**Kick-off: 9-inch long-range FPV quadcopter**

A rental firm hires out camera aircraft to film crews and survey teams. It wants a quadcopter flown through video goggles, delivered wired and ready for its own propellers and battery. We plan 2,000 a year.

Customers are careless and landings are rough. If whatever carries a motor breaks, one person at the hire desk must replace it within 20 minutes, with hand tools and no soldering.

**It must accept**
- 9-inch propellers (228.6 mm) with a 5 mm bore and M5 nut
- a strapped-on six-cell pack: 22.2 V, 6,000 mAh, 850 g, XT60 plug
- a standard 19 mm FPV camera
- replacement control boards on the 30.5 x 30.5 mm M3 pattern
- a video antenna with an SMA connector
- the firm's ground sets: 915 MHz control, 5.8 GHz video

**Targets**
- 25 N of thrust at each propeller
- 15 minutes at cruise on one pack, up to 5 km out
- No more than 750 g without propellers and battery
- Without propellers, it fits a case insert of 400 x 310 x 90 mm
- Propeller tips stay 8 mm or more from each other and from anything fixed
- At full thrust no motor rises more than 3 mm against the body, so that flight control keeps its tuning
- Camera set by hand anywhere from level to 35 degrees up
- Dry weather, up to 35 °C, with dust and wet grass on landing

We assemble in house and have electronics placement, moulding presses, 3D printers, lathes, mills, routers and a small press shop. Regular suppliers cover castings, sheet metal, extrusions, springs, coatings, motors and radio modules.

The designer's answer:

**What full throttle asks for**

With the 850 g pack and about 740 g of craft with propellers, take-off mass is 1.59 kg, or 16 N. Four propellers at 25 N give 100 N. The structure must therefore take 25 N upward at each motor. The battery's share of the acceleration is 100 x 0.85 / 1.59 = 53 N, pressing on whatever carries it.

**Where four 9-inch discs can go**

A square layout with 239 mm between neighbouring motors is the most compact. It puts each disc's edge 119.5 - 114.3 = 5 mm from the centre line. The propeller seats are 39.3 mm above the ground and the upper deck lies at 40 to 42 mm, so the blades would hit the nose.

I spread the motors sideways instead: 313 mm apart in front, 298 mm behind, and 239 mm from front to rear. Neighbouring tips then clear by 239.1 - 228.6 = 10.5 mm. The front pair is wider because of the lugs on the upper deck's nose. At the rear pair's width those lugs would be only 6 mm from the tips; now they have 13.6 mm.

**Arms that come off one at a time**

A single cross-shaped plate has the fewest joints, but one broken tip scraps it and means moving every board. I use four separate arms, clamped between a 3 mm main plate and a 3 mm clamp plate.

Each root has a fork that slides onto a board-stack screw, plus two M3 screws. The four roots stop 0.05 mm short of the body's centre lines, so they key one another. A 3 mm brace on each side ties the front arm to the rear arm against swinging.

To change an arm:
- Remove four motor screws, two brace screws and two root screws, and cut two cable ties.
- Slacken the stack screw, holding its nut with a thin spanner in the 4.4 mm gap under the lower board.
- Slide the arm out. The motor stays on its soldered leads.

**Arm section and material**

The arms are 6 mm thick, 11.5 mm wide near the motor and 16.3 to 17.8 mm near the body. The rear arm is worst, at the hole for its standoff's screw: 25 N x 163 mm over a section of 15.4 x 6² / 6 = 92 mm³ gives 44 MPa. Phenolic laminate, at roughly 100 MPa in bending, would carry that as a steady load, with the hole's notch and fatigue not yet counted. It would also insulate under live boards and not screen the antennas.

It is not stiff enough. At about 7.9 GPa the rear arm would rise 25 x 158³ / (3 x 7,900 x 270) = 15 mm, and the front arm about 11 mm. Meeting 3 mm in this laminate would take arms over 10 mm thick. All the flat frame parts are therefore carbon-fibre plate, which at 55 GPa brings the same 6 mm outline to about 2.2 mm. Its bending strength of some 500 MPa also leaves room for notch and fatigue. The two plates that join the arms bend as well, so even then the 3 mm must be tested. Carbon conducts, so the open boards stand 3 mm or more above it and are coated. Only the camera's board comes closer when tilted, to about 0.1 mm at 35 degrees up, so its lower edge is coated too. Carbon also screens, so the antennas must be checked beside it.

**Turning the propellers**

Ideal power for 25 N through a 0.041 m² disc is about 394 W. At 65 % propeller efficiency that is 606 W, or 0.41 N m at an estimated 14,000 rpm. A bought 2812 outrunner of 900 rpm/V gives 0.0106 N m per ampere: 0.21 N m at its rated 20 A and 0.42 N m at 40 A. That is only 0.01 N m above an estimated need. A 1,300 rpm/V motor would draw 56 A for the same torque, beyond the 50 A burst rating of a speed-controller channel.

Drive is direct, on two 5 x 11 x 4 mm bearings. Four M3 x 10 screws pass the 6 mm arm and fill the 4 mm threads in the motor base. A guard on the arm's tip reaches 4 mm past the bell. It protects along the arm only; a knock from straight ahead still meets the bell first.

**A 25 mm space between decks**

The board stack sets this height. From the deck up, the nut, grommets, two boards and lock nut take 20.4 mm, and the M3 x 35 screws end at 23 mm. Standoffs of 25 mm leave 2 mm above the screws and also take the 19 mm camera.

The eight standoffs are turned from 6061 hexagon bar. The hexagon stays as a foot for a spanner.

The battery goes on top, since a pack slung below would take every landing. The 2 mm top plate rests on the standoffs, and a 2 mm EPDM pad holds the pack above the 1.65 mm screw heads. Between the standoffs the battery's 53 N gives the plate at most 53 x 62 / 4 = 820 N mm over 20 x 2² / 6 = 13 mm³, or 62 MPa, which carbon bears. Without straps the pack could fall in flight, so two hook-and-loop straps, 16 mm wide, go round pack and top plate, ahead of and behind the board stack, where the plate is waisted. Their 300 mm close round a pack of about 50 x 50 mm with some 90 mm of overlap. On an empty craft they are wound close round pad and plate. The craft lands on the screw heads under the clamp plate, which will wear. Worn key sockets would block an arm change, so feet must be added before release. What a rough landing does to the frame is still to be worked out and drop-tested.

**Camera and antennas on soft mounts**

Two TPU mounts slide over the nose standoffs and hold the camera on M2 screws. Wave washers keep the friction that holds its angle. The top plate is forked, which opens the view ahead and clears the lens cap when the camera is raised. A very wide lens may still see the fork's tips.

A third TPU moulding on the tail standoffs carries the 915 MHz dipole and the SMA socket behind the frame. The dipole's tips run under the rear propellers, 10.8 mm below their seats.

At 2,000 and 4,000 a year these mounts justify moulds. That asks for draft, including in the bores, so each collar grips its standoff over the middle 17 mm and not at the ends.

**Current, heat and wiring**

All four motors at rated current draw 4 x 20 x 0.71 = 57 A from the battery, inside the XT60's 60 A. Full throttle can take 160 A. The flight controller reads the current and throttles back after about ten seconds.

The speed controller lies lowest, with the flight controller above it on grommets. Windows in both lower plates let air reach it.

Wet grass could short the boards, also to the carbon plate. They get a protective coating on both sides, soldered joints included, but not in the sockets or on the barometer and the camera's image sensor.

Three motor leads run along each arm, tied twice. The battery leads are tied to a tail collar, so a pull on the plug does not reach the solder. The sockets have 3, 4, 5 and 8 ways, so no plug fits a wrong one.

**Making and building it**

The flat parts are routed from carbon-fibre sheet. That needs no tooling and lets a damaged part be recut singly. The dust conducts and harms the lungs, so it is drawn off at the cutter, away from the electronics. Edges are rubbed smooth where leads, ties and straps cross them. The pad is die-cut. Motors, camera, radios, plugs, straps and screws are bought.

Assembly starts with the stack screws in the clamp plate and the main plate laid loosely over them. Arms, standoffs, braces and motors follow. The transmitter, receiver and tail mount come next, then the speed controller, whose pads are soldered while open from above. The boards arrive coated except on their pads; before the leads are tied, the speed controller is lifted on its screws and the new joints are coated on both sides. The flight controller, camera and top plate close it, and the pad and straps come last. The top screws stay free of thread locker, so the lid comes off first.

**Verdict on each target**

The boards' coating and the arming setting do not show in the model. Both are checked, with the straps, before any craft is released to fly.

- **Case, 400 x 310 x 90 mm:** met. It measures 351 x 274 x 77 mm over guards, motors and the raised plug, with no video antenna fitted.
- **Mass, 750 g:** to be weighed. The estimate is 680 g, of which the motors are 4 x 72 g and the straps 2 x 5 g. That is only 9 % under the limit.
- **Thrust, 25 N:** to be tested. The sum leaves almost no spare torque, so a shortfall means a larger motor.
- **Cruise, 15 minutes:** to be tested. At an estimated 14.5 A and 80 % of the pack, 4.8 Ah / 14.5 A gives nearly 20 minutes.
- **Range, 5 km:** to be tested, with both antennas in place beside the carbon frame.
- **Tip clearance, 8 mm:** met, with 10.5 mm at the closest at rest. At full thrust the bending arms lean the propellers toward each other. In phenolic laminate that would take an estimated 5.5 mm and leave 5 mm; in carbon it takes 5.5 x 7.9 / 55 = 0.8 mm and leaves 9.7 mm.
- **Motor rise, 3 mm:** to be tested. The rear arm alone rises 25 x 158³ / (3 x 55,000 x 270) = 2.2 mm, which leaves 0.8 mm for the bending of the two plates. That bending must be worked out first; if it takes more, the arms or plates must be thicker.
- **Camera, level to 35 degrees:** not shown. As drawn it stops at 40 degrees up, but the 0.1 mm under its board at 35 degrees leaves nothing for tolerance or the soft mounts' give, and rubbing could bare live copper. The pivot must sit higher, or the main plate be cut away there.
- **Motor carrier replaced:** no soldering, met. The 20 minutes are to be tested, because the stack nut is awkward to reach.
- **Propeller, battery, camera, board, antenna and radio interfaces:** met in size and frequency, with 5 mm shafts threaded M5, an XT60, a 19 mm camera, board holes at 30.5 x 30.5 mm, an SMA socket, and 915 MHz and 5.8 GHz radios. The radios' protocols must still be matched to the firm's ground sets. Two straps hold the pack to the top plate.
- **Dry weather, 35 °C, dust and wet grass:** to be tested. The boards and windings are open, and the speed controller depends on moving air at full throttle. The coating guards the boards against wet grass, but it also holds heat in, so the heat test must be run with it.

There is no fuse or switch. Disarming stops the motors, and only pulling the plug isolates the craft. That brings a hand to the 298 - 228.6 = 69 mm gap between the rear propellers, so the flight controller is set to arm only when two separate switches are worked.

design.py (build123d, millimetres) builds the pieces and their assembly, and ends with product, the parts list, where each made piece names the folder of its shop programs. Its other words: bodies: what moves as one, the first standing still; joins: how the copies of a body hold; joints: a tree, each at 0 in the pose drawn; holds_by: the pair that keeps a setting, or hand, or load; stops: copies that meet at the end of a range; cables: drawn only; order: each copy with the way it comes from, and how far; show: about six seconds of the product at work; in_place: wound, tied or threaded where it sits; carries: the load of its use; yearly: how many are made in a year; spec: the ratings, loads, sizes and flows of such a product; drives: what moves each axis; tools: tool points with their payload; balances: it walks, flies, swims or balances. Part 1 of 2:

FILE: design.py
"""9-inch long-range FPV quadcopter, wired, without propellers and battery. The nose points to -y."""

import math

from build123d import *


# ---- Layers, from the screw heads that it lands on ----
HEAD_D, HEAD_H = 5.5, 3  # M3 socket head
PLATE_T, ARM_T, TOP_T, PAD_T, BRACE_T = 3, 6, 2, 2, 3
STANDOFF_D, STANDOFF_L, STANDOFF_CHAMFER = 5, 25, 0.2
STANDOFF_TAPPED = 12  # to the tap's tip; 10.5 of full thread for the 8 of a root screw
FOOT_AF, FOOT_H = 5.5, 2  # the standoff's hexagon foot takes a spanner and spreads the screw's pull
CLAMP_Z = HEAD_H
ARM_Z = CLAMP_Z + PLATE_T
MAIN_Z = ARM_Z + ARM_T
DECK_Z = MAIN_Z + PLATE_T
TOP_Z = DECK_Z + STANDOFF_L
PAD_Z = TOP_Z + TOP_T
M3, M3_CORE, M3_CLEAR, M2, M2_CLEAR = 3, 2.5, 3.2, 2, 2.2
NUT_H, LOCK_NUT_H = 2.4, 4
PRESS_NUT_HOLE, PRESS_NUT_D, PRESS_NUT_H, PRESS_NUT_SHANK, PRESS_NUT_TEETH = 4.2, 5.6, 1.5, 1.5, 20  # standard M3 broaching nut
PRESS_NUT_BITE = 0.08  # its knurl is 4.7 across and cuts its own splines; only this much of it is drawn

# ---- Fixing points of the body, right-hand side ----
NOSE_POST, FRONT_POST, REAR_POST, TAIL_POST = (17.3, -118.7), (26.3, -47), (24, 14.7), (15.3, 74.5)
STACK_Y, STACK_PITCH = -15.5, 30.5  # standard 30.5 x 30.5 board stack
ARM_NUT_X, ARM_NUT_REACH = 25, 20.5
FRONT_NUT, REAR_NUT = (ARM_NUT_X, STACK_Y - ARM_NUT_REACH), (ARM_NUT_X, STACK_Y + ARM_NUT_REACH)
FRONT_STACK, REAR_STACK = (STACK_PITCH / 2, STACK_Y - STACK_PITCH / 2), (STACK_PITCH / 2, STACK_Y + STACK_PITCH / 2)
VTX_Y, VTX_PITCH = 48.5, 20  # standard 20 x 20 transmitter mount
VTX_LUGS = [(STACK_PITCH / 2, VTX_Y + way * STACK_PITCH / 2) for way in (-1, 1)]
SIDE_EYE, SIDE_EYE_D = (26, STACK_Y), 4.2
WIDE_LUG, FORK_LUG, SPARE_D = (28.5, -76.7), (24.8, -102.5), 4.5  # spare holes for an action camera's mount
LUG_R, TOP_LUG_R = 4.5, 4

# ---- Arms and braces; on an arm, x runs outward from the motor's axis and +y is the brace's side ----
MOTOR_PCD, MOTOR_EYE_D = 19, 7  # standard motor base: four M3 on 19
MOTOR_HOLE = MOTOR_PCD / 2 * math.cos(math.radians(45))
MOTOR_LOBE_R, GUARD_X, GUARD_R = 4.8, 17, 4.5
NECK_X, NECK_W, NECK_R, SHOULDER_X, SHOULDER_W = -25, 11.5, 14, -145, 16.5
ROOT_GAP, ROOT_R = 0.05, 1.7  # from each root to the centre lines: the four roots key one another
FORK_W, FORK_L, FORK_FLARE, FORK_R = 3.2, 14, 0.5, 1  # an arm slides in between the plates until this fork seats on its stack screw
FRONT = dict(motor=(156.5, -119), angle=-31.5, hand=1, lug=(-61.5, -80), ties=(-83, -137), slack=6)
REAR = dict(motor=(149, 120), angle=41.3, hand=-1, lug=(-71, -89.5), ties=(-92, -146), slack=1)
BRACE_FOOT, BRACE_LEAN, BRACE_SPAN, BRACE_PITCH = (100, -79), 2.1, 143, 8
BRACE_W, BRACE_END_R, BRACE_NECK = 6.5, 4, 10
BRACE_HOLES = [0, BRACE_PITCH, BRACE_SPAN - BRACE_PITCH, BRACE_SPAN]
BRACE_POINTS = [(BRACE_FOOT[0] - s * math.sin(math.radians(BRACE_LEAN)), BRACE_FOOT[1] + s * math.cos(math.radians(BRACE_LEAN))) for s in BRACE_HOLES]

# ---- Motor 2812, 900 rpm/V; heights from its mounting face ----
BELL_D, BELL_TOP, SEAT_D, SEAT_Z, SHAFT_D, SHAFT_OUT, SHAFT_BORE = 34.5, 25, 9, 27.3, 5, 15.5, 2.5  # M5 propeller shaft
RING_T, RING_Z, RING_TOP, WINDOWS = 1, 4.6, 22, 10
BASE_T, TUBE_D, TUBE_TOP = 4, 13.5, 20.5
STATOR_D, STATOR_H, STATOR_Z, TEETH, TOOTH_W = 28, 12, 7.7, 12, 2.2
MAGNETS, MAGNET_H, MAGNET_ARC, AIR_GAP = 14, 13, 21, 0.25
BEARING_D, BEARING_W, RACE_D, BEARING_LOW, SHIM_T = 11, 4, 6.8, 1.5, 0.5
LEAD_D, LEAD_PITCH, SLEEVE_FROM, SLEEVE_TO, SLEEVE_WALL = 2.3, 2.4, -13, -26, 0.4
SLEEVE_W, SLEEVE_H = 3 * LEAD_PITCH + 2 * SLEEVE_WALL, LEAD_PITCH + 2 * SLEEVE_WALL
LEAD_POST_X = -9.8
TIE_W, TIE_T, TIE_HEAD, TIE_STUB = 2.5, 1, (4.5, 4.2, 3.2), 1.6
TIE_HEAD_IN, TIE_SHIFT = (3, 2.6), (-1.5, 0.8)  # the leads keep clear of the brace at the outer tie, and of the standoff at the inner

# ---- Camera, standard 19 mm format, and its mounts ----
CAMERA_W, CAMERA_FRONT, CAMERA_BACK, CAMERA_BOARD_T, CAMERA_TAPPED = 19, 3, 7.2, 1.2, 3
LENS_THREAD, LENS_SCREWED, BOARD_SCREW_D, BOARD_SCREW_L, BOARD_SCREWS = 12, 6, 1.4, 4, [(-6.7, 6.7), (6.7, -6.7)]  # standard M12 x 0.5 lens
PIVOT_Y, PIVOT_Z = -107, DECK_Z + STANDOFF_L / 2
TILT_DOWN, TILT_UP = -23.5, 40  # the cap's tab, or the sockets' lower edge, meets the main plate
LOCK_RING_T, LENS_NECK, LENS_D, LENS_END = 2.5, 9.5, 13, 11
CAP_D, CAP_BORE, CAP_FROM, CAP_END, CAP_TAB = 14.5, 12.9, 9.5, 12, 5
CAMERA_SOCKET, CAMERA_SOCKET_AT = (5, 5, 13.6), (3.5, CAMERA_BACK + CAMERA_BOARD_T, 1.7)
CAMERA_INLET = (CAMERA_SOCKET[0] / 2, CAMERA_SOCKET[1], 4.5)  # on the sockets, where the plug goes in
DRAFT, COLLAR_R, LEAD_IN = 1, 4.4, 0.4
COLLAR_BORE, BORE_DRAFT, FOOT_ROOM = 4.85, 0.5, 6.5  # a soft collar grips its standoff only near the narrowest place; the plates trap it
CHEEK_T, CHEEK_H, CHEEK_BACK, CHEEK_FLOOR, CHEEK_RECESS = 4.5, 15, 11, 2.5, 5.4
WASHER_D, WASHER_T = 5, 0.5  # M2 wave washer
COLLAR_WINDOW = (17, 4)

# ---- Tail mount; y from the tail standoffs, z from the dipole's axis ----
DIPOLE_Y, DIPOLE_Z, DIPOLE_SPAN, DIPOLE_D = 23.7, 27, 148, 1.6  # its tips lie 10.8 under the propellers' seats
DIPOLE_SEAT, DIPOLE_LIPS, DIPOLE_HUB = 1.5, 0.9, (10, 3.4, 4.5)  # the elements snap in behind two lips
HORN_R, HORN_SPAN = 2.9, 43
BOX_W, BOX_FROM, BOX_TO, BOX_TOP, BOX_UNDER = 26.5, 19.7, 29.6, 7, 3
BOX_ROOF, BOX_POCKET = 3, (11, 4.2)  # solid cheeks beside the pocket carry the shelf
WEB_UNDER, WEB_LOW, WEB_HIGH = 10, 1, 6  # the webs' top rises from the collars to the box
SMA_Y, SMA_D, SMA_HOLE, SMA_AF, SMA_THREAD, SMA_NUT_H = 35, 6.35, 6.5, 8, 12, 2  # standard SMA, 1/4-36
SMA_FLANGE, SMA_FLANGE_T, SMA_EYES, SMA_TAIL = (16, 5.8), 1.6, 12.2, 8  # standard two-hole flange; a pocket keeps it from turning
SHELF_R, SHELF_T, SHELF_WALL, SHELF_UNDER = 5.8, 3, 2, 8

# ---- Boards and radios ----
BOARD_T, BOARD_HOLE, BOARD_R = 1.6, 4, 3
ESC_W, ESC_L, FC_W = 42, 51, 37
TONGUE_W, TONGUE_L = 30, 17  # behind the speed controller, for the battery leads, the shunts and the capacitor
GROMMET_D, GROMMET_SHORT, GROMMET_LONG = 6, 2, 3.4
ESC_Z = DECK_Z + NUT_H + GROMMET_SHORT
FC_Z = ESC_Z + BOARD_T + 2 * GROMMET_LONG
VOLTS, MOTOR_KV, RATED_AMPS, PEAK_AMPS = 22.2, 900, 20, 40  # six cells; rpm a volt; a motor's current
PHASE_PAD_X, PHASE_ROWS, PHASE_HOLE = 19.2, (2.9, 8.7, 21.9), 1.7  # each motor's third pad lies beyond the grommet
BATTERY_PADS, BATTERY_HOLE, BATTERY_LEAD_D = {"plus": (11, 29.5), "minus": (4, 36.5)}, 3.2, 4.5  # standard 12 AWG silicone lead
CAN_D, CAN_L, CAN_BED, BED = 12.5, 20, 0.5, (9, 10, 2.5)
LEG_D, LEG_HOLE, LEG_PITCH, LEG_OUT, LEG_BEND, LEG_TRIM = 0.6, 0.9, 5, 3, 1.5, 1
CAN_LEGS = (-7, 28)  # on the speed controller, midway between the two holes
CAN_RISE = CAN_BED + CAN_D / 2
ANCHOR_Z, ANCHOR_TILT, LEAD_SLOPE = 32.5, 25, 40  # where a tie holds the battery leads to the right-hand tail collar
SOCKET_PITCH, SOCKET_DEPTH, SOCKET_H, SOCKET_INSET, PLUG_OUT, PLUG_GRIP = 1, 4.25, 2.9, 0.7, 2, 0.06  # standard JST SH
ESC_HARNESS_X, HARNESS_X, CAMERA_PLUG_X, VTX_PLUG_X, RX_PLUG_X = 0, -4.8, 6, -5, 5
HARNESS_WAYS, CAMERA_WAYS, RX_WAYS, VTX_WAYS = 8, 3, 4, 5  # no two alike, so that no plug fits a wrong socket
VTX_W, VTX_FEET, VTX_TAPPED, VTX_BOARD_T, VTX_SINK_H, VTX_SOCKET_AT = 28, 3, 3.6, 1.2, 6, (-7, -8.5)
RX_Y, RX_SIZE, TAPE_T = 68.5, (18, 10.5, 3), 1
WIRE_D = 0.8

# ---- Battery plug, standard XT60 ----
XT_W, XT_T, XT_L, XT_PIN_D, XT_PITCH = 15.6, 8.1, 12.5, 3.5, 7.2
XT_COVER_L, XT_COVER_NECK, XT_EXIT, XT_TAB = 11.5, 4, 6, (3.5, 1.2)
XT_AT, XT_TILT, XT_LEAN = (11, 95, 55), 38, 8

# ---- Battery straps, ahead of and behind the board stack, where the top plate is waisted ----
STRAP_W, STRAP_T, STRAP_X, STRAP_Y = 16, 0.8, (19.5, 15.2), (-60, 40)  # half the width inside, and the place, of the front and the rear strap

BOTTOM = (Align.CENTER, Align.CENTER, Align.MIN)
TOP = (Align.CENTER, Align.CENTER, Align.MAX)


def belt(*circles):
    """A face bounded by arcs and their common tangents: (x, y, radius) anticlockwise, the radius negative where the edge is hollow."""
    runs = []
    for (x0, y0, r0), (x1, y1, r1) in zip(circles, circles[1:] + circles[:1]):
        heading = math.atan2(y1 - y0, x1 - x0) + math.asin((r0 - r1) / math.hypot(x1 - x0, y1 - y0))
        out = Vector(math.sin(heading), -math.cos(heading))
        runs.append((Vector(x0, y0) + out * r0, Vector(x1, y1) + out * r1))
    with BuildSketch() as sketch:
        with BuildLine():
            for (start, end), (onward, _) in zip(runs, runs[1:] + runs[:1]):
                Line(start, end)
                TangentArc(end, onward, tangent=(end - start).normalized())
        make_face()
    return sketch.sketch


def mirrored(*half):
    """The outline whose right half, from nose to tail, is given."""
    return belt(*half, *[(-x, y, r) for x, y, r in reversed(half) if x])


def both_sides(*points):
    return [(side * x, y) for x, y in points for side in (-1, 1)]


def on_arm(arm, point):
    """A point of the body's right-hand side, seen from the arm's motor."""
    p = Vector(point[0] - arm["motor"][0], point[1] - arm["motor"][1]).rotate(Axis.Z, -arm["angle"])
    return p.X, p.Y * arm["hand"]


def arm_edge(x):
    """Half the width of the tapered shank."""
    return (NECK_W + (SHOULDER_W - NECK_W) * (x - NECK_X) / (SHOULDER_X - NECK_X)) / 2


def blend(x, radius, side=1):
    """A hollow arc that leaves the shank's edge at x."""
    return x, side * (arm_edge(x) + radius), -radius


# ---------------------------------------------------------------- Routed plates
def fork(arm, screw):
    """The slot in an arm's root, with its two prongs."""
    x, y = on_arm(arm, screw)
    side = FORK_W / 2 + FORK_FLARE + FORK_R
    return [(x - FORK_L, y + side, FORK_R), (x, y, -FORK_W / 2), (x - FORK_L, y - side, FORK_R)]


def arm_blank(arm, root, root_holes, brace_holes):
    """Motor pad with its tip guard, tapered shank with the brace's lug, and root."""
    lug = max((on_arm(arm, p) for p in brace_holes), key=lambda p: p[1])
    h = MOTOR_HOLE
    outline = belt((GUARD_X, 0, GUARD_R), (h, h, MOTOR_LOBE_R), (-h, h, MOTOR_LOBE_R), blend(NECK_X, NECK_R),
                   blend(arm["lug"][0], 4), (*lug, BRACE_END_R), blend(arm["lug"][1], 2), *root,
                   blend(NECK_X, NECK_R, -1), (-h, -h, MOTOR_LOBE_R), (h, -h, MOTOR_LOBE_R))
    guard_window = belt((GUARD_X, 0, 1.8), (GUARD_X - 4, 1.8, 1.8), (GUARD_X - 4, -1.8, 1.8))
    with BuildPart() as piece:
        extrude(outline, ARM_T)
        extrude(guard_window, ARM_T, mode=Mode.SUBTRACT)
        with Locations((0, 0, ARM_T)):
            Hole(MOTOR_EYE_D / 2)
            with PolarLocations(MOTOR_PCD / 2, 4, 45):
                Hole(M3_CLEAR / 2)
            with Locations(*[on_arm(arm, p) for p in root_holes + brace_holes]):
                Hole(M3_CLEAR / 2)
    return piece.part


def make_front_arm():
    corner = ROOT_GAP + ROOT_R
    at = lambda point, r: (*on_arm(FRONT, point), r)
    root = [blend(-141, 20), at((13, STACK_Y - corner), ROOT_R), *fork(FRONT, FRONT_STACK), at((corner, -34), ROOT_R), at(FRONT_POST, LUG_R), blend(-141, 6, -1)]
    return arm_blank(FRONT, root, [FRONT_POST, FRONT_NUT], BRACE_POINTS[:2])


def make_rear_arm():
    corner = ROOT_GAP + ROOT_R
    at = lambda point, r: (*on_arm(REAR, point), r)
    root = [blend(-151, 40), at(REAR_NUT, LUG_R), at((14, STACK_Y + corner), ROOT_R), *fork(REAR, REAR_STACK), at((corner, 2.3), ROOT_R)]
    return arm_blank(REAR, root, [REAR_POST, REAR_NUT], BRACE_POINTS[2:])


def make_brace():
    waist = BRACE_W / 2 + BRACE_NECK
    outline = mirrored((0, BRACE_HOLES[0], BRACE_END_R), (BRACE_END_R / 2, BRACE_HOLES[1], BRACE_END_R / 2),
                       (waist, BRACE_HOLES[1] + BRACE_NECK, -BRACE_NECK), (waist, BRACE_HOLES[2] - BRACE_NECK, -BRACE_NECK),
                       (BRACE_END_R / 2, BRACE_HOLES[2], BRACE_END_R / 2), (0, BRACE_HOLES[3], BRACE_END_R))
    with BuildPart() as piece:
        extrude(outline, BRACE_T)
        with Locations(*[(0, y, BRACE_T) for y in BRACE_HOLES]):
            Hole(M3_CLEAR / 2)
    return piece.part


def make_main_plate():
    outline = mirrored((0, -119, 6), (9.7, -120.8, -3.2), (*NOSE_POST, LUG_R), (24.5, -99, -10), (22.5, -60.5, -8),
                       (*FRONT_POST, LUG_R), (*FRONT_NUT, 5), (23.5, -24, -3), (*SIDE_EYE, LUG_R), (23.5, -7, -3), (*REAR_NUT, 5),
                       (*REAR_POST, LUG_R), (19, 24.5, -4.5), (*VTX_LUGS[0], 3), (17, 39.5, -2.5), (17, 57.5, -2.5), (*VTX_LUGS[1], 3),
                       (17.5, 68.4, -1.5), (*TAIL_POST, LUG_R), (7.5, 77.5, -3))
    with BuildPart() as piece:
        extrude(outline, PLATE_T)
        with BuildSketch():
            with Locations((0, -76.5), (0, -65)):
                RectangleRounded(10, 7, 1.5)
            with Locations((0, VTX_Y), (0, STACK_Y)):  # air for the transmitter and the stack
                RectangleRounded(12, 16, 3)
        extrude(amount=PLATE_T, mode=Mode.SUBTRACT)
        with Locations((0, 0, PLATE_T)):
            with Locations(*both_sides(NOSE_POST, FRONT_POST, REAR_POST, TAIL_POST, FRONT_STACK, REAR_STACK, *VTX_LUGS)):
                Hole(M3_CLEAR / 2)
            with Locations(*both_sides(FRONT_NUT, REAR_NUT)):
                Hole(PRESS_NUT_HOLE / 2)
            with Locations(*both_sides(SIDE_EYE)):
                Hole(SIDE_EYE_D / 2)
            with Locations((0, VTX_Y)), GridLocations(VTX_PITCH, VTX_PITCH, 2, 2):
                Hole(M2_CLEAR / 2)
    return piece.part


def make_clamp_plate():
    outline = mirrored((0, -62, -20), (*FRONT_POST, LUG_R), (*FRONT_NUT, LUG_R), (36, STACK_Y, -17), (*REAR_NUT, LUG_R), (*REAR_POST, LUG_R), (0, 31, -20))
    with BuildPart() as piece:
        extrude(outline, PLATE_T)
        with BuildSketch():
            with Locations((0, STACK_Y)):
                RectangleRounded(12, 16, 3)
        extrude(amount=PLATE_T, mode=Mode.SUBTRACT)
        with Locations((0, 0, PLATE_T)), Locations(*both_sides(FRONT_POST, FRONT_NUT, FRONT_STACK, REAR_STACK, REAR_NUT, REAR_POST)):
            Hole(M3_CLEAR / 2)
    return piece.part


def make_top_plate():
    r = 1.2  # corners of the windows
    outline = mirrored((0, -102, -14.7), (17, -105, -2.3), (*NOSE_POST, TOP_LUG_R), (*FORK_LUG, 4.8), (27.2, -89.3, -6.5), (*WIDE_LUG, 5),
                       (24.3, -66, -5.3), (20.3, -52.4, -1.3), (*FRONT_POST, TOP_LUG_R), (23, -38, -4), (24, 5, -5), (*REAR_POST, TOP_LUG_R),
                       (21.7, 26, -6.7), (25, 55, -10), (13.3, 66.5, 6), (*TAIL_POST, TOP_LUG_R), (0, 73.2, -10.5))
    windows = [belt((10.7, -70, r), (13.1, -70, r), (13.1, -55.3, r), (10.7, -58.5, r)),
               belt((9, -82, 2.5), (11, -83.3, 2), (14.4, -83.7, r), (11.3, -79.3, 1.6)),
               belt((5.8, 44.7, 1.5), (9.4, 48, r), (9.4, 53.8, r), (3.8, 48, r))]
    nose_window = mirrored((3, -72.8, r), (3, -65.7, r), (0, -65, -r))
    with BuildPart() as piece:
        extrude(outline, TOP_T)
        with BuildSketch():
            add(windows)
            mirror(about=Plane.YZ)
            add(nose_window)
            with Locations((0, STACK_Y)), GridLocations(1, 24, 1, 3):  # lightening under the pad
                RectangleRounded(14, 14, 2.5, rotation=45)
        extrude(amount=TOP_T, mode=Mode.SUBTRACT)
        with Locations((0, 0, TOP_T)):
            with Locations(*both_sides(NOSE_POST, FRONT_POST, REAR_POST, TAIL_POST)):
                Hole(M3_CLEAR / 2)
            with Locations(*both_sides(WIDE_LUG, FORK_LUG), (0, -80.5)):
                Hole(SPARE_D / 2)
    return piece.part


def make_battery_pad():
    outline = mirrored((0, -59.5, 2), (13, -53.3, -2), (18.8, -49, 2), (18, -45.5, 2.8), (22.8, -38.5, -5), (27.8, 3, -10), (14.8, 15, 4),
                       (21.3, 25.5, -7), (10, 37.3, 4), (0, 37.5, -3))
    with BuildPart() as piece:
        extrude(outline, PAD_T)
    return piece.part


def make_standoff():
    r, flat, corner = STANDOFF_D / 2, FOOT_AF / 2, FOOT_AF / math.sqrt(3)
    with BuildPart() as piece:
        with BuildSketch(Plane.XZ):
            Polygon((0, 0), (flat, 0), (corner + 0.1, 0.3), (corner + 0.1, FOOT_H), (r, FOOT_H), (r, STANDOFF_L - STANDOFF_CHAMFER),
                    (r - STANDOFF_CHAMFER, STANDOFF_L), (0, STANDOFF_L), align=None)
        revolve(axis=Axis.Z)
        with BuildSketch():
            RegularPolygon(flat, 6, major_radius=False)
        extrude(amount=STANDOFF_L, mode=Mode.INTERSECT)
        with Locations(Plane.XY.offset(STANDOFF_L), Plane.YX):
            Hole(M3 / 2, STANDOFF_TAPPED)
        Hole(M3_CORE / 2)
    return piece.part


# ---------------------------------------------------------------- Moulded mounts
CHEEK_X = CAMERA_W / 2 - NOSE_POST[0]
CHEEK_PIVOT = Plane.YZ.offset(CHEEK_X).shift_origin((CHEEK_X, PIVOT_Y - NOSE_POST[1], 0))


def cheek_opening():
    """The pivot's hole, and the recess for the screw's head."""
    with BuildPart() as room:
        with BuildSketch(CHEEK_PIVOT):
            Circle(M2_CLEAR / 2)
        extrude(amount=CHEEK_FLOOR)
        with BuildSketch(CHEEK_PIVOT.offset(CHEEK_FLOOR)):
            Circle(CHEEK_RECESS / 2)
        extrude(amount=CHEEK_T, taper=-DRAFT)
    return room.part


def collar_window():
    with BuildPart() as room:
        with BuildSketch(Plane.XZ):
            SlotOverall(*COLLAR_WINDOW, rotation=90)
        extrude(amount=COLLAR_R + 1, taper=-DRAFT)
    return room.part


def collar_bore(low, high):
    """The bore for a standoff, narrowest at z = 0, with room for the standoff's foot and a lead-in at each end."""
    flare = lambda z: abs(z) * math.tan(math.radians(BORE_DRAFT))

    def end(z):
        floor = z - math.copysign(FOOT_H + 0.2, z)
        mouth = floor - math.copysign(LEAD_IN, z)
        r = COLLAR_BORE / 2 + flare(mouth)
        return [(r, mouth), (r + LEAD_IN, floor), (FOOT_ROOM / 2, floor), (FOOT_ROOM / 2 + flare(z - floor), z), (0, z)]

    with BuildPart() as room:
        with BuildSketch(Plane.XZ):
            Polygon(*reversed(end(low)), (COLLAR_BORE / 2, 0), *end(high), align=None)
        revolve(axis=Axis.Z)
    return room.part


def make_camera_mount():
    """A collar for the standoff, a slanted web and the camera's cheek. Turned over, it serves the other side."""
    back, outer = PIVOT_Y + CHEEK_BACK - NOSE_POST[1], CHEEK_X + CHEEK_T
    cheek = belt((0, 0, 3.5), (outer + 2, 8.5, -2), (outer - 1, back - 1, 1), (CHEEK_X + 1, back - 1, 1), (CHEEK_X + 2, 7.5, 2))
    openings = [cheek_opening(), collar_window(), collar_bore(-STANDOFF_L / 2, STANDOFF_L / 2)]
    with BuildPart() as piece:
        extrude(cheek, CHEEK_H / 2, both=True, taper=DRAFT)
        with BuildSketch():
            Circle(COLLAR_R)
        extrude(amount=STANDOFF_L / 2, both=True, taper=DRAFT)
        add(openings, mode=Mode.SUBTRACT)
    return piece.part


def tail_hollow():
    """The pocket for the dipole's hub, and the seat for its elements behind two lips with a lead-in; both open below."""
    lip, lead_in = DIPOLE_LIPS / 2, 2 * LEAD_IN
    half = [(lip + LEAD_IN, -BOX_UNDER), (lip, lead_in - BOX_UNDER), (lip, 0)]
    with BuildPart() as room:
        with BuildSketch(Plane.XY.offset(-BOX_UNDER)), Locations((0, DIPOLE_Y)):
            RectangleRounded(*BOX_POCKET, 0.5)
        extrude(amount=BOX_UNDER + BOX_TOP - BOX_ROOF, taper=DRAFT)
        with BuildSketch(Plane.YZ), Locations((DIPOLE_Y, 0)):
            Polygon(*half, *[(-y, z) for y, z in reversed(half)], align=None)
            Circle(DIPOLE_SEAT / 2)
        extrude(amount=HORN_SPAN / 2, both=True)
    return room.part


def make_tail_mount():
    """Two collars, deep webs to a box with a horn on each side for the dipole, and a walled shelf for the antenna socket."""
    low, high, x = DECK_Z - DIPOLE_Z, TOP_Z - DIPOLE_Z, TAIL_POST[0]
    wing, wing_r = (SMA_FLANGE[0] - SMA_FLANGE[1]) / 2, SMA_FLANGE[1] / 2 + SHELF_WALL
    web = belt((x, 3, 2.6), (x - 2, DIPOLE_Y - 3.8, 2.8))
    shelf = belt((0, SMA_Y, SHELF_R), (-wing, SMA_Y, wing_r), (2.5 - BOX_W / 2, BOX_TO - 2, 1), (BOX_W / 2 - 2.5, BOX_TO - 2, 1), (wing, SMA_Y, wing_r))
    hollow, bore = tail_hollow(), collar_bore(low, high)
    with BuildPart() as piece:
        for side in (web, web.mirror(Plane.YZ)):
            for reach in (WEB_HIGH, -WEB_UNDER):
                extrude(side, reach, dir=(0, 0, 1), taper=DRAFT)
        with BuildSketch(Plane.YZ):
            Polygon((0, WEB_LOW), (2 * COLLAR_R, WEB_LOW), (BOX_FROM - 3, WEB_HIGH), (0, WEB_HIGH), align=None)
        extrude(amount=HORN_SPAN / 2, both=True, mode=Mode.SUBTRACT)
        with BuildSketch():
            with Locations((0, (BOX_FROM + BOX_TO) / 2)):
                RectangleRounded(BOX_W, BOX_TO - BOX_FROM, 2)
        box = piece.pending_faces[0]
        extrude(amount=BOX_TOP, taper=DRAFT)
        fillet(piece.faces().sort_by(Axis.Z)[-1].edges(), 0.8)
        extrude(box, -BOX_UNDER, taper=DRAFT)
        extrude(shelf, -SHELF_UNDER, taper=DRAFT)
        with BuildSketch(Plane.XY.offset(-SHELF_T)), Locations((0, SMA_Y)):
            SlotOverall(*SMA_FLANGE)
        extrude(amount=SHELF_T - SHELF_UNDER, taper=-DRAFT, mode=Mode.SUBTRACT)
        for reach in (high, low):
            with BuildSketch():
                with GridLocations(2 * x, 1, 2, 1):
                    Circle(COLLAR_R)
            extrude(amount=reach, taper=DRAFT)
        with BuildSketch():
            with Locations((0, DIPOLE_Y)):
                Polygon((-HORN_SPAN / 2, 0), (HORN_SPAN / 2, 0), (HORN_SPAN / 2, 1.8), (HORN_SPAN / 2 - 3, HORN_R), (3 - HORN_SPAN / 2, HORN_R), (-HORN_SPAN / 2, 1.8), align=None)
        revolve(axis=Axis((0, DIPOLE_Y, 0), (1, 0, 0)))
        add(hollow, mode=Mode.SUBTRACT)
        with GridLocations(2 * x, 1, 2, 1):
            add(bore, mode=Mode.SUBTRACT)
        with Locations((0, BOX_FROM, 0)):  # way out for the dipole's lead
            Box(8, DIPOLE_Y - BOX_FROM + 1, 2 * BOX_UNDER, align=TOP, mode=Mode.SUBTRACT)
        with Locations((0, SMA_Y, 0)):
            Hole(SMA_HOLE / 2, SHELF_T)
    return piece.part


# ---------------------------------------------------------------- Circuit boards
def stack_board(outline):
    with BuildPart() as piece:
        with BuildSketch():
            add(outline)
            with GridLocations(STACK_PITCH, STACK_PITCH, 2, 2):
                Circle(BOARD_HOLE / 2, mode=Mode.SUBTRACT)
        extrude(amount=BOARD_T)
    return piece.part


def make_speed_controller():
    x, y, r = ESC_W / 2 - BOARD_R, ESC_L / 2 - BOARD_R, 1.5
    blank = stack_board(mirrored((x, -y, BOARD_R), (x, y, BOARD_R), (TONGUE_W / 2 + r, ESC_L / 2 + r, -r), (TONGUE_W / 2 - r, ESC_L / 2 + TONGUE_L - r, r)))
    with BuildPart() as piece:
        add(blank)
        with BuildSketch():
            with Locations(*both_sides(*[(PHASE_PAD_X, way * y) for y in PHASE_ROWS for way in (-1, 1)])):
                Circle(PHASE_HOLE / 2)
            with Locations(*BATTERY_PADS.values()):
                Circle(BATTERY_HOLE / 2)
            with Locations(CAN_LEGS), GridLocations(LEG_PITCH, 1, 2, 1):
                Circle(LEG_HOLE / 2)
        extrude(amount=BOARD_T, mode=Mode.SUBTRACT)
    return piece.part


def make_flight_controller():
    x = FC_W / 2 - BOARD_R
    return stack_board(mirrored((x, -x, BOARD_R), (x, x, BOARD_R)))


# ---------------------------------------------------------------- Bought: the motor
def turned(*profile):
    """A solid of revolution about z through (radius, z)."""
    with BuildPart() as piece:
        with BuildSketch(Plane.XZ):
            Polygon(*profile, align=None)
        revolve(axis=Axis.Z)
    return piece.part


def ring(outside, inside, low, high):
    return turned((inside / 2, low), (outside / 2, low), (outside / 2, high), (inside / 2, high))


def make_motor_base():
    seat, low, high = BEARING_D / 2, BEARING_LOW + BEARING_W, TUBE_TOP - BEARING_W
    blank = turned((seat, 0), (12, 0), (16, BASE_T - 1), (16, BASE_T), (TUBE_D / 2 + 0.7, BASE_T), (TUBE_D / 2 + 0.7, STATOR_Z), (TUBE_D / 2, STATOR_Z),
                   (TUBE_D / 2, TUBE_TOP), (seat, TUBE_TOP), (seat, high), (seat - 0.7, high), (seat - 0.7, low), (seat, low))
    with BuildPart() as piece:
        add(blank)
        with BuildSketch():
            with PolarLocations(11, 4):
                RectangleRounded(5, 7.4, 1)
            with PolarLocations(MOTOR_PCD / 2, 4, 45):
                Circle(M3 / 2)
        extrude(amount=BASE_T, mode=Mode.SUBTRACT)
        with Locations((SLEEVE_FROM - 2, 0, 0)):  # notch for the leads
            Box(8, SLEEVE_W, SLEEVE_H, align=BOTTOM, mode=Mode.SUBTRACT)
    return piece.part


def make_motor_stator():
    with BuildPart() as piece:
        with BuildSketch(Plane.XY.offset(STATOR_Z)):
            Circle(STATOR_D / 2)
            Circle(STATOR_D / 2 - 0.9, mode=Mode.SUBTRACT)
            with PolarLocations(STATOR_D / 2, TEETH, 180 / TEETH):
                Rectangle(3, 1.6, mode=Mode.SUBTRACT)
            with PolarLocations(10.7, TEETH):
                Rectangle(5.6, TOOTH_W)
            Circle(8.4)
            Circle(TUBE_D / 2, mode=Mode.SUBTRACT)
        extrude(amount=STATOR_H)
    return piece.part


def make_motor_windings():
    middle = STATOR_Z + STATOR_H / 2
    with BuildPart() as coil:
        for x, width, ends in ((8.6, 4.4, 1.8), (12.6, 6.2, 2.5)):
            with BuildSketch(Plane.YZ.offset(x)), Locations((0, middle)):
                RectangleRounded(width, STATOR_H + 2 * ends, width / 2 - 0.3)
        loft()
        with Locations((0, 0, middle)):
            Box(STATOR_D, TOOTH_W, STATOR_H, mode=Mode.SUBTRACT)
    links = ring(21, 18, STATOR_Z - 2.4, STATOR_Z - 1.2)
    with BuildPart() as piece:
        add(links)
        with PolarLocations(0, TEETH):
            add(coil.part)
        with Locations((LEAD_POST_X, 0, 1)), GridLocations(1, LEAD_PITCH, 1, 3):
            Cylinder(0.6, STATOR_Z - 3, align=BOTTOM)
    return piece.part


def make_lead_sleeve():
    with BuildPart() as piece:
        with BuildSketch(Plane.YZ.offset(SLEEVE_TO)), Locations((0, SLEEVE_H / 2)):
            SlotOverall(SLEEVE_W, SLEEVE_H)
            SlotOverall(SLEEVE_W - 2 * SLEEVE_WALL, SLEEVE_H - 2 * SLEEVE_WALL, mode=Mode.SUBTRACT)
        extrude(amount=SLEEVE_FROM - SLEEVE_TO)
    return piece.part


def make_bearing_outer():
    return turned((RACE_D / 2 + 0.05, 0.2), (4.8, 0.2), (4.8, 0), (BEARING_D / 2, 0), (BEARING_D / 2, BEARING_W), (4.8, BEARING_W),
                  (4.8, BEARING_W - 0.2), (RACE_D / 2 + 0.05, BEARING_W - 0.2))


def make_bearing_inner():
    return ring(RACE_D, SHAFT_D, 0, BEARING_W)


def make_motor_bell():
    r, under = BELL_D / 2, RING_TOP + 0.8
    blank = turned((SHAFT_D / 2, TUBE_TOP), (RACE_D / 2, TUBE_TOP), (SEAT_D / 2, under), (r - 1.7, under), (r - 1.7, RING_TOP - 1.6), (r - RING_T, RING_TOP - 1.6),
                   (r - RING_T, RING_TOP), (r - 0.25, RING_TOP), (r, RING_TOP + 0.25), (r, BELL_TOP - 0.6), (r - 0.6, BELL_TOP), (SEAT_D / 2 + 0.5, BELL_TOP + 1),
                   (SEAT_D / 2, SEAT_Z), (SHAFT_D / 2, SEAT_Z))
    window = belt((6.3, 0, 1.1), (13.5, -1.5, 1.8), (13.5, 1.5, 1.8))
    with BuildPart() as piece:
        add(blank)
        with BuildSketch(Plane.XY.offset(RING_TOP)):
            for start in (1.5, 360 / WINDOWS - 1.5):  # wide and narrow spokes take turns
                with PolarLocations(0, WINDOWS // 2, start):
                    add(window)
        extrude(amount=SEAT_Z - RING_TOP, mode=Mode.SUBTRACT)
    return piece.part


def make_flux_ring():
    r = BELL_D / 2
    return turned((r - RING_T, RING_Z), (r - 0.4, RING_Z), (r, RING_Z + 0.4), (r, RING_TOP - 0.25), (r - 0.25, RING_TOP), (r - RING_T, RING_TOP))


def make_magnet():
    inner, outer = STATOR_D / 2 + AIR_GAP, BELL_D / 2 - RING_T
    with BuildPart() as piece:
        with BuildSketch(Plane.XZ), Locations(((inner + outer) / 2, STATOR_Z + STATOR_H / 2)):
            Rectangle(outer - inner, MAGNET_H)
        revolve(axis=Axis.Z, revolution_arc=MAGNET_ARC)
    return piece.part


def make_motor_shaft():
    r, tip = SHAFT_D / 2, SEAT_Z + SHAFT_OUT
    return turned((M3 / 2, BEARING_LOW), (r, BEARING_LOW), (r, tip - 0.5), (r - 0.5, tip), (SHAFT_BORE / 2, tip), (SHAFT_BORE / 2, BEARING_LOW + 5), (M3 / 2, BEARING_LOW + 5))


def make_shaft_shim():
    return ring(RACE_D - 0.3, M3, BEARING_LOW - SHIM_T, BEARING_LOW)


def make_shaft_screw():
    return socket_screw(M3, 4, 5.5, 1.5, 2)


# ---------------------------------------------------------------- Bought: camera, radios and plugs
def make_camera_case():
    with BuildPart() as piece:
        with BuildSketch(Plane.XZ.offset(-CAMERA_BACK)):
            RectangleRounded(CAMERA_W, CAMERA_W, 2)
        extrude(amount=CAMERA_BACK + CAMERA_FRONT)
        chamfer(piece.faces().sort_by(Axis.Y)[0].edges(), 0.8)
        with Locations(*[Plane((side * CAMERA_W / 2, 0, 0), z_dir=(side, 0, 0)) for side in (-1, 1)]):
            Hole(M2 / 2, CAMERA_TAPPED)
        with Locations(Plane.XZ.offset(CAMERA_FRONT)):
            Hole(LENS_THREAD / 2)
        with BuildSketch(Plane.XZ.offset(-CAMERA_BACK)), Locations(*BOARD_SCREWS):
            Circle(BOARD_SCREW_D / 2)
        extrude(amount=BOARD_SCREW_L, mode=Mode.SUBTRACT)
    return piece.part


def make_camera_board():
    with BuildPart() as piece:
        with BuildSketch(Plane.XZ.offset(-CAMERA_BACK)):
            RectangleRounded(CAMERA_W - 1, CAMERA_W - 0.5, 1)
            with Locations(*BOARD_SCREWS):
                Circle(BOARD_SCREW_D / 2 + 0.05, mode=Mode.SUBTRACT)
        extrude(amount=-CAMERA_BOARD_T)
    return piece.part


def make_camera_sockets():
    width, depth, height = CAMERA_SOCKET
    with BuildPart() as piece:
        Box(2 * width, depth, height, align=(Align.CENTER, Align.MIN, Align.CENTER))
        with Locations((0, depth / 2, height / 2)):
            Box(0.4, depth, 4, mode=Mode.SUBTRACT)
            with GridLocations(width, 1, 2, 1):
                Box(1.2, 1.6, 1, mode=Mode.SUBTRACT)
        with Locations(CAMERA_INLET):
            Box((CAMERA_WAYS + 0.8) * SOCKET_PITCH, 6, SOCKET_H - 1, mode=Mode.SUBTRACT)
    return piece.part


def make_camera_lens():
    with BuildPart() as piece:
        with BuildSketch(Plane.XZ.offset(CAMERA_FRONT)):  # ribbed lock ring
            Circle(7)
            with PolarLocations(7.1, 24):
                Circle(0.45, mode=Mode.SUBTRACT)
        extrude(amount=LOCK_RING_T)
        with BuildSketch():  # the barrel flares toward the glass
            neck = CAMERA_FRONT + LOCK_RING_T
            Polygon((0, -neck), (0, -LENS_END), (LENS_D / 2, -LENS_END), (LENS_D / 2, -CAP_FROM), (LENS_NECK / 2, -neck), align=None)
        revolve(axis=Axis.Y)
        with BuildSketch(Plane.XZ.offset(CAMERA_FRONT)):
            Circle(LENS_THREAD / 2)
        extrude(amount=-LENS_SCREWED)
    return piece.part


def make_lens_cap():
    tab = belt((0, -CAP_END - CAP_TAB + 1, 1), (2.8, -CAP_END + 0.3, 0.5), (-2.8, -CAP_END + 0.3, 0.5))
    with BuildPart() as piece:
        with BuildSketch(Plane.XZ.offset(CAP_FROM)):
            Circle(CAP_D / 2)
        extrude(amount=CAP_END - CAP_FROM)
        fillet(piece.faces().sort_by(Axis.Y)[0].edges(), 0.5)
        with BuildSketch(Plane.XY.offset(-6.2)):
            add(tab)
        extrude(amount=1)
        with BuildSketch(Plane.XZ.offset(CAP_FROM)):
            Circle(CAP_BORE / 2)
        extrude(amount=LENS_END - CAP_FROM, mode=Mode.SUBTRACT)
    return piece.part


def make_transmitter_board():
    with BuildPart() as piece:
        with BuildSketch(Plane.XY.offset(VTX_FEET)):
            RectangleRounded(VTX_W, VTX_W, 2)
        extrude(amount=VTX_BOARD_T)
        with GridLocations(VTX_PITCH, VTX_PITCH, 2, 2):
            Cylinder(2.2, VTX_FEET, align=BOTTOM)
            Cylinder(M2 / 2, VTX_TAPPED, align=BOTTOM, mode=Mode.SUBTRACT)
    return piece.part


def make_transmitter_sink():
    with BuildPart() as piece:
        with Locations((0, 3.5, VTX_FEET + VTX_BOARD_T)):
            Box(VTX_W - 2, VTX_W - 9, VTX_SINK_H, align=BOTTOM)
            with Locations((0, 0, VTX_SINK_H - 2.5)), GridLocations(2.8, 1, 9, 1):
                Box(1.6, VTX_W, VTX_SINK_H, align=BOTTOM, mode=Mode.SUBTRACT)
    return piece.part


def make_receiver():
    with BuildPart() as piece:
        Box(*RX_SIZE, align=BOTTOM)
        fillet(piece.edges().filter_by(Axis.X), 0.8)
    return piece.part


def make_foam_tape():
    with BuildPart() as piece:
        Box(RX_SIZE[0] - 2, RX_SIZE[1] - 2, TAPE_T, align=BOTTOM)
    return piece.part


def make_dipole():
    with BuildPart() as piece:
        with GridLocations(DIPOLE_SPAN - 9, 1, 2, 1):
            Cylinder(1.5, 9, rotation=(0, 90, 0))
        fillet(piece.edges().filter_by(GeomType.CIRCLE), 0.6)
        Cylinder(DIPOLE_D / 2, DIPOLE_SPAN - 9, rotation=(0, 90, 0))
        with Locations((0, 0, -0.5)):
            Box(*DIPOLE_HUB)
    return piece.part


def make_sma_socket():
    """Its flange bears on z = 0."""
    with BuildPart() as piece:
        Cylinder(SMA_D / 2, SMA_THREAD, align=BOTTOM)
        chamfer(piece.edges().sort_by(Axis.Z)[-1], 0.5)
        with BuildSketch():
            SlotOverall(*SMA_FLANGE)
            with GridLocations(SMA_EYES, 1, 2, 1):
                Circle(1.3, mode=Mode.SUBTRACT)
        extrude(amount=-SMA_FLANGE_T)
        Cylinder(1.6, SMA_TAIL, align=TOP)
        with Locations((0, 0, SMA_THREAD)):
            CounterBoreHole(0.5, 2.3, 2, 4)
    return piece.part


def make_sma_nut():
    return hex_nut(SMA_D, SMA_AF, SMA_NUT_H)


def make_socket(ways):
    """Side-entry socket on z = 0, its mouth at y = 0 and facing -y"""
    with BuildPart() as piece:
        Box((ways + 2) * SOCKET_PITCH, SOCKET_DEPTH, SOCKET_H, align=(Align.CENTER, Align.MIN, Align.MIN))
        with Locations((0, 0, SOCKET_H / 2)):
            Box((ways + 0.8) * SOCKET_PITCH, 6, SOCKET_H - 1, mode=Mode.SUBTRACT)
    return piece.part


def make_plug(ways):
    with BuildPart() as piece:
        with Locations((0, 0, SOCKET_H / 2)):
            Box((ways + 2) * SOCKET_PITCH, PLUG_OUT, SOCKET_H - 0.4, align=(Align.CENTER, Align.MAX, Align.CENTER))
            Box((ways + 0.8) * SOCKET_PITCH + PLUG_GRIP, 2.8, SOCKET_H - 1, align=(Align.CENTER, Align.MIN, Align.CENTER))
    return piece.part


def make_capacitor():
    """Lying along +y on the board's top at z = 0, its legs bent down through the board at y = 0"""
    with BuildPart() as leg:
        with BuildLine(Plane.YZ):
            FilletPolyline((0, -BOARD_T - LEG_TRIM), (0, CAN_RISE), (LEG_OUT, CAN_RISE), radius=LEG_BEND)
        with BuildSketch(Plane.XY.offset(-BOARD_T - LEG_TRIM)):
            Circle(LEG_D / 2)
        sweep()
    with BuildPart() as piece:
        with BuildSketch(Plane.XZ.offset(-LEG_OUT)), Locations((0, CAN_RISE)):
            Circle(CAN_D / 2)
        extrude(amount=-CAN_L)
        fillet(piece.edges().filter_by(GeomType.CIRCLE), 0.8)
        with GridLocations(LEG_PITCH, 1, 2, 1):
            add(leg.part)
    return piece.part


def make_capacitor_bed():
    """Adhesive between the can and the board, so that both move as one"""
    with BuildPart() as piece:
        with Locations((0, LEG_OUT + 1, 0)):
            Box(*BED, align=(Align.CENTER, Align.MIN, Align.MIN))
        with BuildSketch(Plane.XZ), Locations((0, CAN_RISE)):
            Circle(CAN_D / 2)
        extrude(amount=-CAN_L, mode=Mode.SUBTRACT)
    return piece.part


def plug_section(grow):
    """The XT60's keyed section: square on the plus side, bevelled on the minus side."""
    w, t, r = XT_W / 2 - 1, XT_T / 2 - 1, 1 + grow
    return belt((w, -t, r), (w, t, r), (1.6 - w, t, r), (-w, t - 1.6, r), (-w, 1.6 - t, r), (1.6 - w, -t, r))


def plug_tabs(thickness):
    """On both broad faces, a tab of the plug that keys the cover."""
    width, height = XT_TAB
    with BuildPart() as tabs:
        for side in (-1, 1):
            with BuildSketch(Plane.XZ.offset(side * (XT_T / 2 - 0.4))), Locations((0, XT_COVER_L - height / 2)):
                Trapezoid(width, height, 55, rotation=180)
            extrude(amount=thickness / 2, both=True)
    return tabs.part


def make_battery_plug():
    outside, mouth, tabs = plug_section(0), plug_section(-0.7), plug_tabs(0.8)
    with BuildPart() as piece:
        with BuildSketch(Plane.XY.offset(XT_COVER_L)):
            add(outside)
        extrude(amount=XT_L)
        add(tabs)
        with BuildSketch(Plane.XY.offset(XT_COVER_L + XT_L)):
            add(mouth)
        extrude(amount=-8, mode=Mode.SUBTRACT)
        with Locations((0, 0, XT_COVER_L + 2.5)), GridLocations(1, XT_T, 1, 2):  # finger grips
            Box(10, 0.8, 2.5, mode=Mode.SUBTRACT)
        with Locations((0, 0, XT_COVER_L)), GridLocations(XT_PITCH, 1, 2, 1):
            Cylinder(XT_PIN_D / 2, XT_L, align=BOTTOM, mode=Mode.SUBTRACT)
    return piece.part


def make_plug_cover():
    outside, room, notches = plug_section(0.1), plug_section(-0.8), plug_tabs(2)
    with BuildPart() as piece:
        with BuildSketch(Plane.XY.offset(XT_COVER_NECK)):
            add(outside)
        waist = piece.pending_faces[0]
        extrude(amount=XT_COVER_L - XT_COVER_NECK)
        extrude(waist, -XT_COVER_NECK, taper=12)
        with BuildSketch(Plane.XY.offset(XT_COVER_L)):
            add(room)
        extrude(amount=XT_COVER_NECK - XT_COVER_L, mode=Mode.SUBTRACT)
        add(notches, mode=Mode.SUBTRACT)
        with GridLocations(XT_EXIT, 1, 2, 1):
            Cylinder(BATTERY_LEAD_D / 2 + 0.2, XT_COVER_NECK, align=BOTTOM, mode=Mode.SUBTRACT)
        for z in (5, 7, 9):  # grip ribs
            with Locations((0, 0, z)), GridLocations(1, XT_T + 0.2, 1, 2):
                Box(9, 0.6, 1, mode=Mode.SUBTRACT)
    return piece.part


def make_plug_pin():
    r, tip = XT_PIN_D / 2, XT_COVER_L + XT_L - 1
    return turned((0, XT_COVER_L - 4), (r + 0.4, XT_COVER_L - 4), (r + 0.4, XT_COVER_L), (r, XT_COVER_L), (r, tip - 0.6), (r - 0.6, tip), (0, tip))


# ---------------------------------------------------------------- Bought: fasteners
def socket_screw(d, length, head_d, head_h, key):
    with BuildPart() as piece:
        Cylinder(head_d / 2, head_h, align=BOTTOM)
        Cylinder(d / 2, length, align=TOP)
        ends = piece.edges().filter_by(GeomType.CIRCLE).sort_by(Axis.Z)
        chamfer([ends[0], ends[-1]], d / 10)
        with BuildSketch(Plane.XY.offset(head_h)):
            RegularPolygon(key / 2, 6, major_radius=False)
        extrude(amount=-0.55 * head_h, mode=Mode.SUBTRACT)
    return piece.part


def make_cap_screw(length):
    return socket_screw(M3, length, HEAD_D, HEAD_H, 2.5)

def make_small_screw(length):
    return socket_screw(M2, length, 3.8, 2, 1.5)


def make_wave_washer():
    return ring(WASHER_D, M2_CLEAR, 0, WASHER_T)


def make_board_screw():
    return socket_screw(BOARD_SCREW_D, BOARD_SCREW_L, 2.4, 0.7, 0.9)


def make_button_screw():
    with BuildPart() as piece:
        with BuildSketch(Plane.XZ):
            with BuildLine():
                Polyline((1.3, 1.65), (0, 1.65), (0, -8), (M3 / 2 - 0.3, -8), (M3 / 2, -7.7), (M3 / 2, 0), (2.85, 0), (2.85, 0.3))
                RadiusArc((2.85, 0.3), (1.3, 1.65), -3)
            make_face()
        revolve(axis=Axis.Z)
        with BuildSketch(Plane.XY.offset(1.65)):
            RegularPolygon(1, 6, major_radius=False)
        extrude(amount=-1.1, mode=Mode.SUBTRACT)
    return piece.part


def hex_nut(d, flats, height, collar=0):
    corner = flats / math.sqrt(3)
    crown = turned((0, 0), (flats / 2, 0), (corner + 0.1, 0.35), (corner + 0.1, height - 0.35), (flats / 2, height), (0, height))
    with BuildPart() as piece:
        with BuildSketch():
            RegularPolygon(flats / 2, 6, major_radius=False)
        extrude(amount=height)
        add(crown, mode=Mode.INTERSECT)
        if collar:
            Cylinder(flats / 2 - 0.15, collar, align=BOTTOM)
            fillet(piece.faces().sort_by(Axis.Z)[-1].edges(), 0.4)
        Hole(d / 2)
    return piece.part


def make_nut():
    return hex_nut(M3, 5.5, NUT_H)


def make_lock_nut():
    return hex_nut(M3, 5.5, NUT_H, LOCK_NUT_H)


def make_press_nut():
    crest = (PRESS_NUT_HOLE + PRESS_NUT_BITE) / 2
    with BuildPart() as piece:
        Cylinder(PRESS_NUT_D / 2, PRESS_NUT_H, align=BOTTOM)
        chamfer(piece.edges().sort_by(Axis.Z)[-1], 0.2)
        with BuildSketch():
            Circle(crest)
            with PolarLocations(crest, PRESS_NUT_TEETH):
                Rectangle(0.2, 0.2, rotation=45, mode=Mode.SUBTRACT)
        extrude(amount=-PRESS_NUT_SHANK)
        Hole(M3 / 2)
    return piece.part


def make_grommet():
    """Its groove lies between z = 0 and the board's thickness, the long flange above"""
    r, waist, top = GROMMET_D / 2, BOARD_HOLE / 2, BOARD_T + GROMMET_LONG
    return turned((M3 / 2, -GROMMET_SHORT), (r - 0.4, -GROMMET_SHORT), (r, 0.4 - GROMMET_SHORT), (r, 0), (waist, 0), (waist, BOARD_T), (r, BOARD_T),
                  (r, top - 0.4), (r - 0.4, top), (M3 / 2, top))


def make_cable_tie(number):
    """Drawn tight round the arm (along x, its top at z = 0) and three leads; 0 is the outer tie, 1 the inner."""
    w, y = arm_edge(REAR["ties"][number] - TIE_W / 2), TIE_SHIFT[number]
    leads = 1.3 * LEAD_PITCH
    loop = [(-w, -ARM_T), (w, -ARM_T), (w, 0), (y + leads, LEAD_PITCH), (y - leads, LEAD_PITCH), (-w, 0)]
    with BuildPart() as piece:
        with BuildSketch(Plane.YZ):
            Polygon(*loop, align=None)
            offset(amount=TIE_T)
            Polygon(*loop, align=None, mode=Mode.SUBTRACT)
        extrude(amount=TIE_W / 2, both=True)
        with Locations(Location((0, w - TIE_HEAD_IN[number], 0.4 + TIE_HEAD_IN[number] / 2), (-25, 0, 0))):
            Box(*TIE_HEAD, align=BOTTOM)
            Box(TIE_W, TIE_T, TIE_HEAD[2] + TIE_STUB, align=BOTTOM)
    return piece.part


def make_battery_tie():
    """Round the tail collar, at the origin, and both battery leads, whose pull it takes; it lies aslant between them"""
    r = BATTERY_LEAD_D / 2
    collar = COLLAR_R / math.cos(math.radians(ANCHOR_TILT))
    skew = math.radians(90 - LEAD_SLOPE - ANCHOR_TILT)
    leads = r / math.cos(skew) + TIE_W / 2 * math.tan(skew)
    loop = lambda grow: belt((0, 0, collar + grow), (-COLLAR_R - 3 * r, 0, leads + grow))
    strap = loop(TIE_T) - loop(0)
    with BuildPart() as piece:
        extrude(strap, TIE_W / 2, both=True)
        with Locations(Plane((-COLLAR_R / 2, 0.3 - collar, 0), x_dir=(0, 0, 1), z_dir=(0, -1, 0))):
            Box(*TIE_HEAD, align=BOTTOM)
    return piece.part


def make_battery_strap(number):
    """Wound without a battery round the pad and the top plate, whose underside is z = 0; of its 300 mm, one turn is drawn. 0 is the front strap, 1 the rear."""
    x, room = STRAP_X[number], TOP_T + PAD_T
    with BuildPart() as piece:
        with BuildSketch(Plane.XZ), Locations((0, room / 2)):
            RectangleRounded(2 * (x + STRAP_T), room + 2 * STRAP_T, STRAP_T)
            Rectangle(2 * x, room, mode=Mode.SUBTRACT)
        extrude(amount=STRAP_W / 2, both=True)
    return piece.part


# ---------------------------------------------------------------- Places
CORNERS = [(FRONT, -1), (FRONT, 1), (REAR, 1), (REAR, -1)]  # rotors 1 to 4: the arm and its side
UPSIDE_DOWN = Rot(180, 0, 0)


def motor_place(arm, side):
    """On the arm's top at the motor's axis, x pointing outward."""
    return Location((side * arm["motor"][0], arm["motor"][1], MAIN_Z), (0, 0, arm["angle"] if side > 0 else 180 - arm["angle"]))


def arm_place(arm, side):
    return motor_place(arm, side) * (Pos(0, 0, -ARM_T) if side == arm["hand"] else UPSIDE_DOWN)


def tie_place(arm, side, number):
    return motor_place(arm, side) * Location((arm["ties"][number], 0, 0), (0, 0, 0 if side == arm["hand"] else 180))


def socket_place(x, y_edge, z, facing):
    """At a board's edge; facing is -1 toward the nose and 1 toward the tail."""
    return Location((x, y_edge - facing * SOCKET_INSET, z), (0, 0, 0 if facing < 0 else 180))


MOTORS = [motor_place(*corner) for corner in CORNERS]
STACK = both_sides(FRONT_STACK, REAR_STACK)
CAMERA = Pos(0, PIVOT_Y, PIVOT_Z)
PIVOTS = [CAMERA * Location((side * (CAMERA_W / 2 + CHEEK_FLOOR), 0, 0), (0, side * 90, 0)) for side in (-1, 1)]
TAIL = Pos(0, TAIL_POST[1], DIPOLE_Z)
BATTERY_PLUG = Location(XT_AT, (-XT_TILT, -XT_LEAN, 0))
HARNESS_SOCKETS = [socket_place(ESC_HARNESS_X, STACK_Y - ESC_L / 2, ESC_Z + BOARD_T, -1), socket_place(HARNESS_X, STACK_Y - FC_W / 2, FC_Z + BOARD_T, -1)]
CAMERA_LOOM = [socket_place(CAMERA_PLUG_X, STACK_Y - FC_W / 2, FC_Z + BOARD_T, -1),
               CAMERA * Pos(CAMERA_SOCKET_AT) * Pos(CAMERA_INLET) * Location((0, 0, -SOCKET_H / 2), (0, 0, 180))]
VTX_LOOM = [socket_place(VTX_PLUG_X, STACK_Y + FC_W / 2, FC_Z + BOARD_T, 1),
            Pos(VTX_SOCKET_AT) * Location((0, VTX_Y - SOCKET_H / 2, DECK_Z + VTX_FEET + VTX_BOARD_T + SOCKET_DEPTH), (-90, 0, 0))]
RX_LOOM = socket_place(RX_PLUG_X, STACK_Y + FC_W / 2, FC_Z + BOARD_T, 1)
CAPACITOR = Pos(0, STACK_Y, ESC_Z + BOARD_T) * Pos(CAN_LEGS)
ANCHOR = Location((*TAIL_POST, ANCHOR_Z), (-ANCHOR_TILT, 0, 0))

if __name__ == "__main__":
    front_arm, rear_arm, brace, standoff, camera_mount = make_front_arm(), make_rear_arm(), make_brace(), make_standoff(), make_camera_mount()
    base, stator, windings, sleeve = make_motor_base(), make_motor_stator(), make_motor_windings(), make_lead_sleeve()
    bell, flux_ring, magnet, shaft = make_motor_bell(), make_flux_ring(), make_magnet(), make_motor_shaft()
    outer_race, inner_race, shim, shaft_screw = make_bearing_outer(), make_bearing_inner(), make_shaft_shim(), make_shaft_screw()
    screw_10, screw_14, screw_20, screw_35 = (make_cap_screw(length) for length in (10, 14, 20, 35))
    screw_5, screw_6, board_screw, wave_washer = make_small_screw(5), make_small_screw(6), make_board_screw(), make_wave_washer()
    button_screw, nut, lock_nut, press_nut = make_button_screw(), make_nut(), make_lock_nut(), make_press_nut()
    grommet, outer_tie, inner_tie, plug_pin = make_grommet(), make_cable_tie(0), make_cable_tie(1), make_plug_pin()
    harness_socket, harness_plug, camera_plug = make_socket(HARNESS_WAYS), make_plug(HARNESS_WAYS), make_plug(CAMERA_WAYS)
    video_socket, video_plug = make_socket(VTX_WAYS), make_plug(VTX_WAYS)
    bearing_places = [motor * Pos(0, 0, z) for motor in MOTORS for z in (BEARING_LOW, TUBE_TOP - BEARING_W)]
    assembly = Compound(children=[
        Pos(0, 0, MAIN_Z) * make_main_plate(),  # Main plate-1
        Pos(0, 0, CLAMP_Z) * make_clamp_plate(),  # Clamp plate-1
        Pos(0, 0, TOP_Z) * make_top_plate(),  # Top plate-1
        Pos(0, 0, PAD_Z) * make_battery_pad(),  # Battery pad-1
        Pos(0, STRAP_Y[0], TOP_Z) * make_battery_strap(0),  # Front battery strap-1
        Pos(0, STRAP_Y[1], TOP_Z) * make_battery_strap(1),  # Rear battery strap-1
        *[arm_place(FRONT, side) * front_arm for side in (-1, 1)],  # Front arm
        *[arm_place(REAR, side) * rear_arm for side in (1, -1)],  # Rear arm
        *[Location((side * BRACE_FOOT[0], BRACE_FOOT[1], MAIN_Z), (0, 0, side * BRACE_LEAN)) * brace for side in (-1, 1)],  # Brace
        *[Pos(*p, DECK_Z) * standoff for p in both_sides(FRONT_POST, REAR_POST, TAIL_POST)],  # Standoff
        *[Pos(*p, DECK_Z) * standoff for p in both_sides(NOSE_POST)],  # Nose standoff
        *[Pos(*p, DECK_Z) * press_nut for p in both_sides(FRONT_NUT, REAR_NUT)],  # Press nut
        *[Pos(*p, CLAMP_Z) * UPSIDE_DOWN * screw_14 for p in both_sides(FRONT_NUT, REAR_NUT)],  # Arm screw
        *[Pos(*p, CLAMP_Z) * UPSIDE_DOWN * screw_20 for p in both_sides(FRONT_POST, REAR_POST)],  # Root screw
        *[Pos(*p, MAIN_Z) * UPSIDE_DOWN * button_screw for p in both_sides(TAIL_POST, NOSE_POST)],  # Lower screw
        *[Pos(*p, PAD_Z) * button_screw for p in both_sides(FRONT_POST, REAR_POST, TAIL_POST, NOSE_POST)],  # Top screw
        *[Pos(*p, MAIN_Z + BRACE_T) * screw_14 for p in both_sides(*BRACE_POINTS)],  # Brace screw
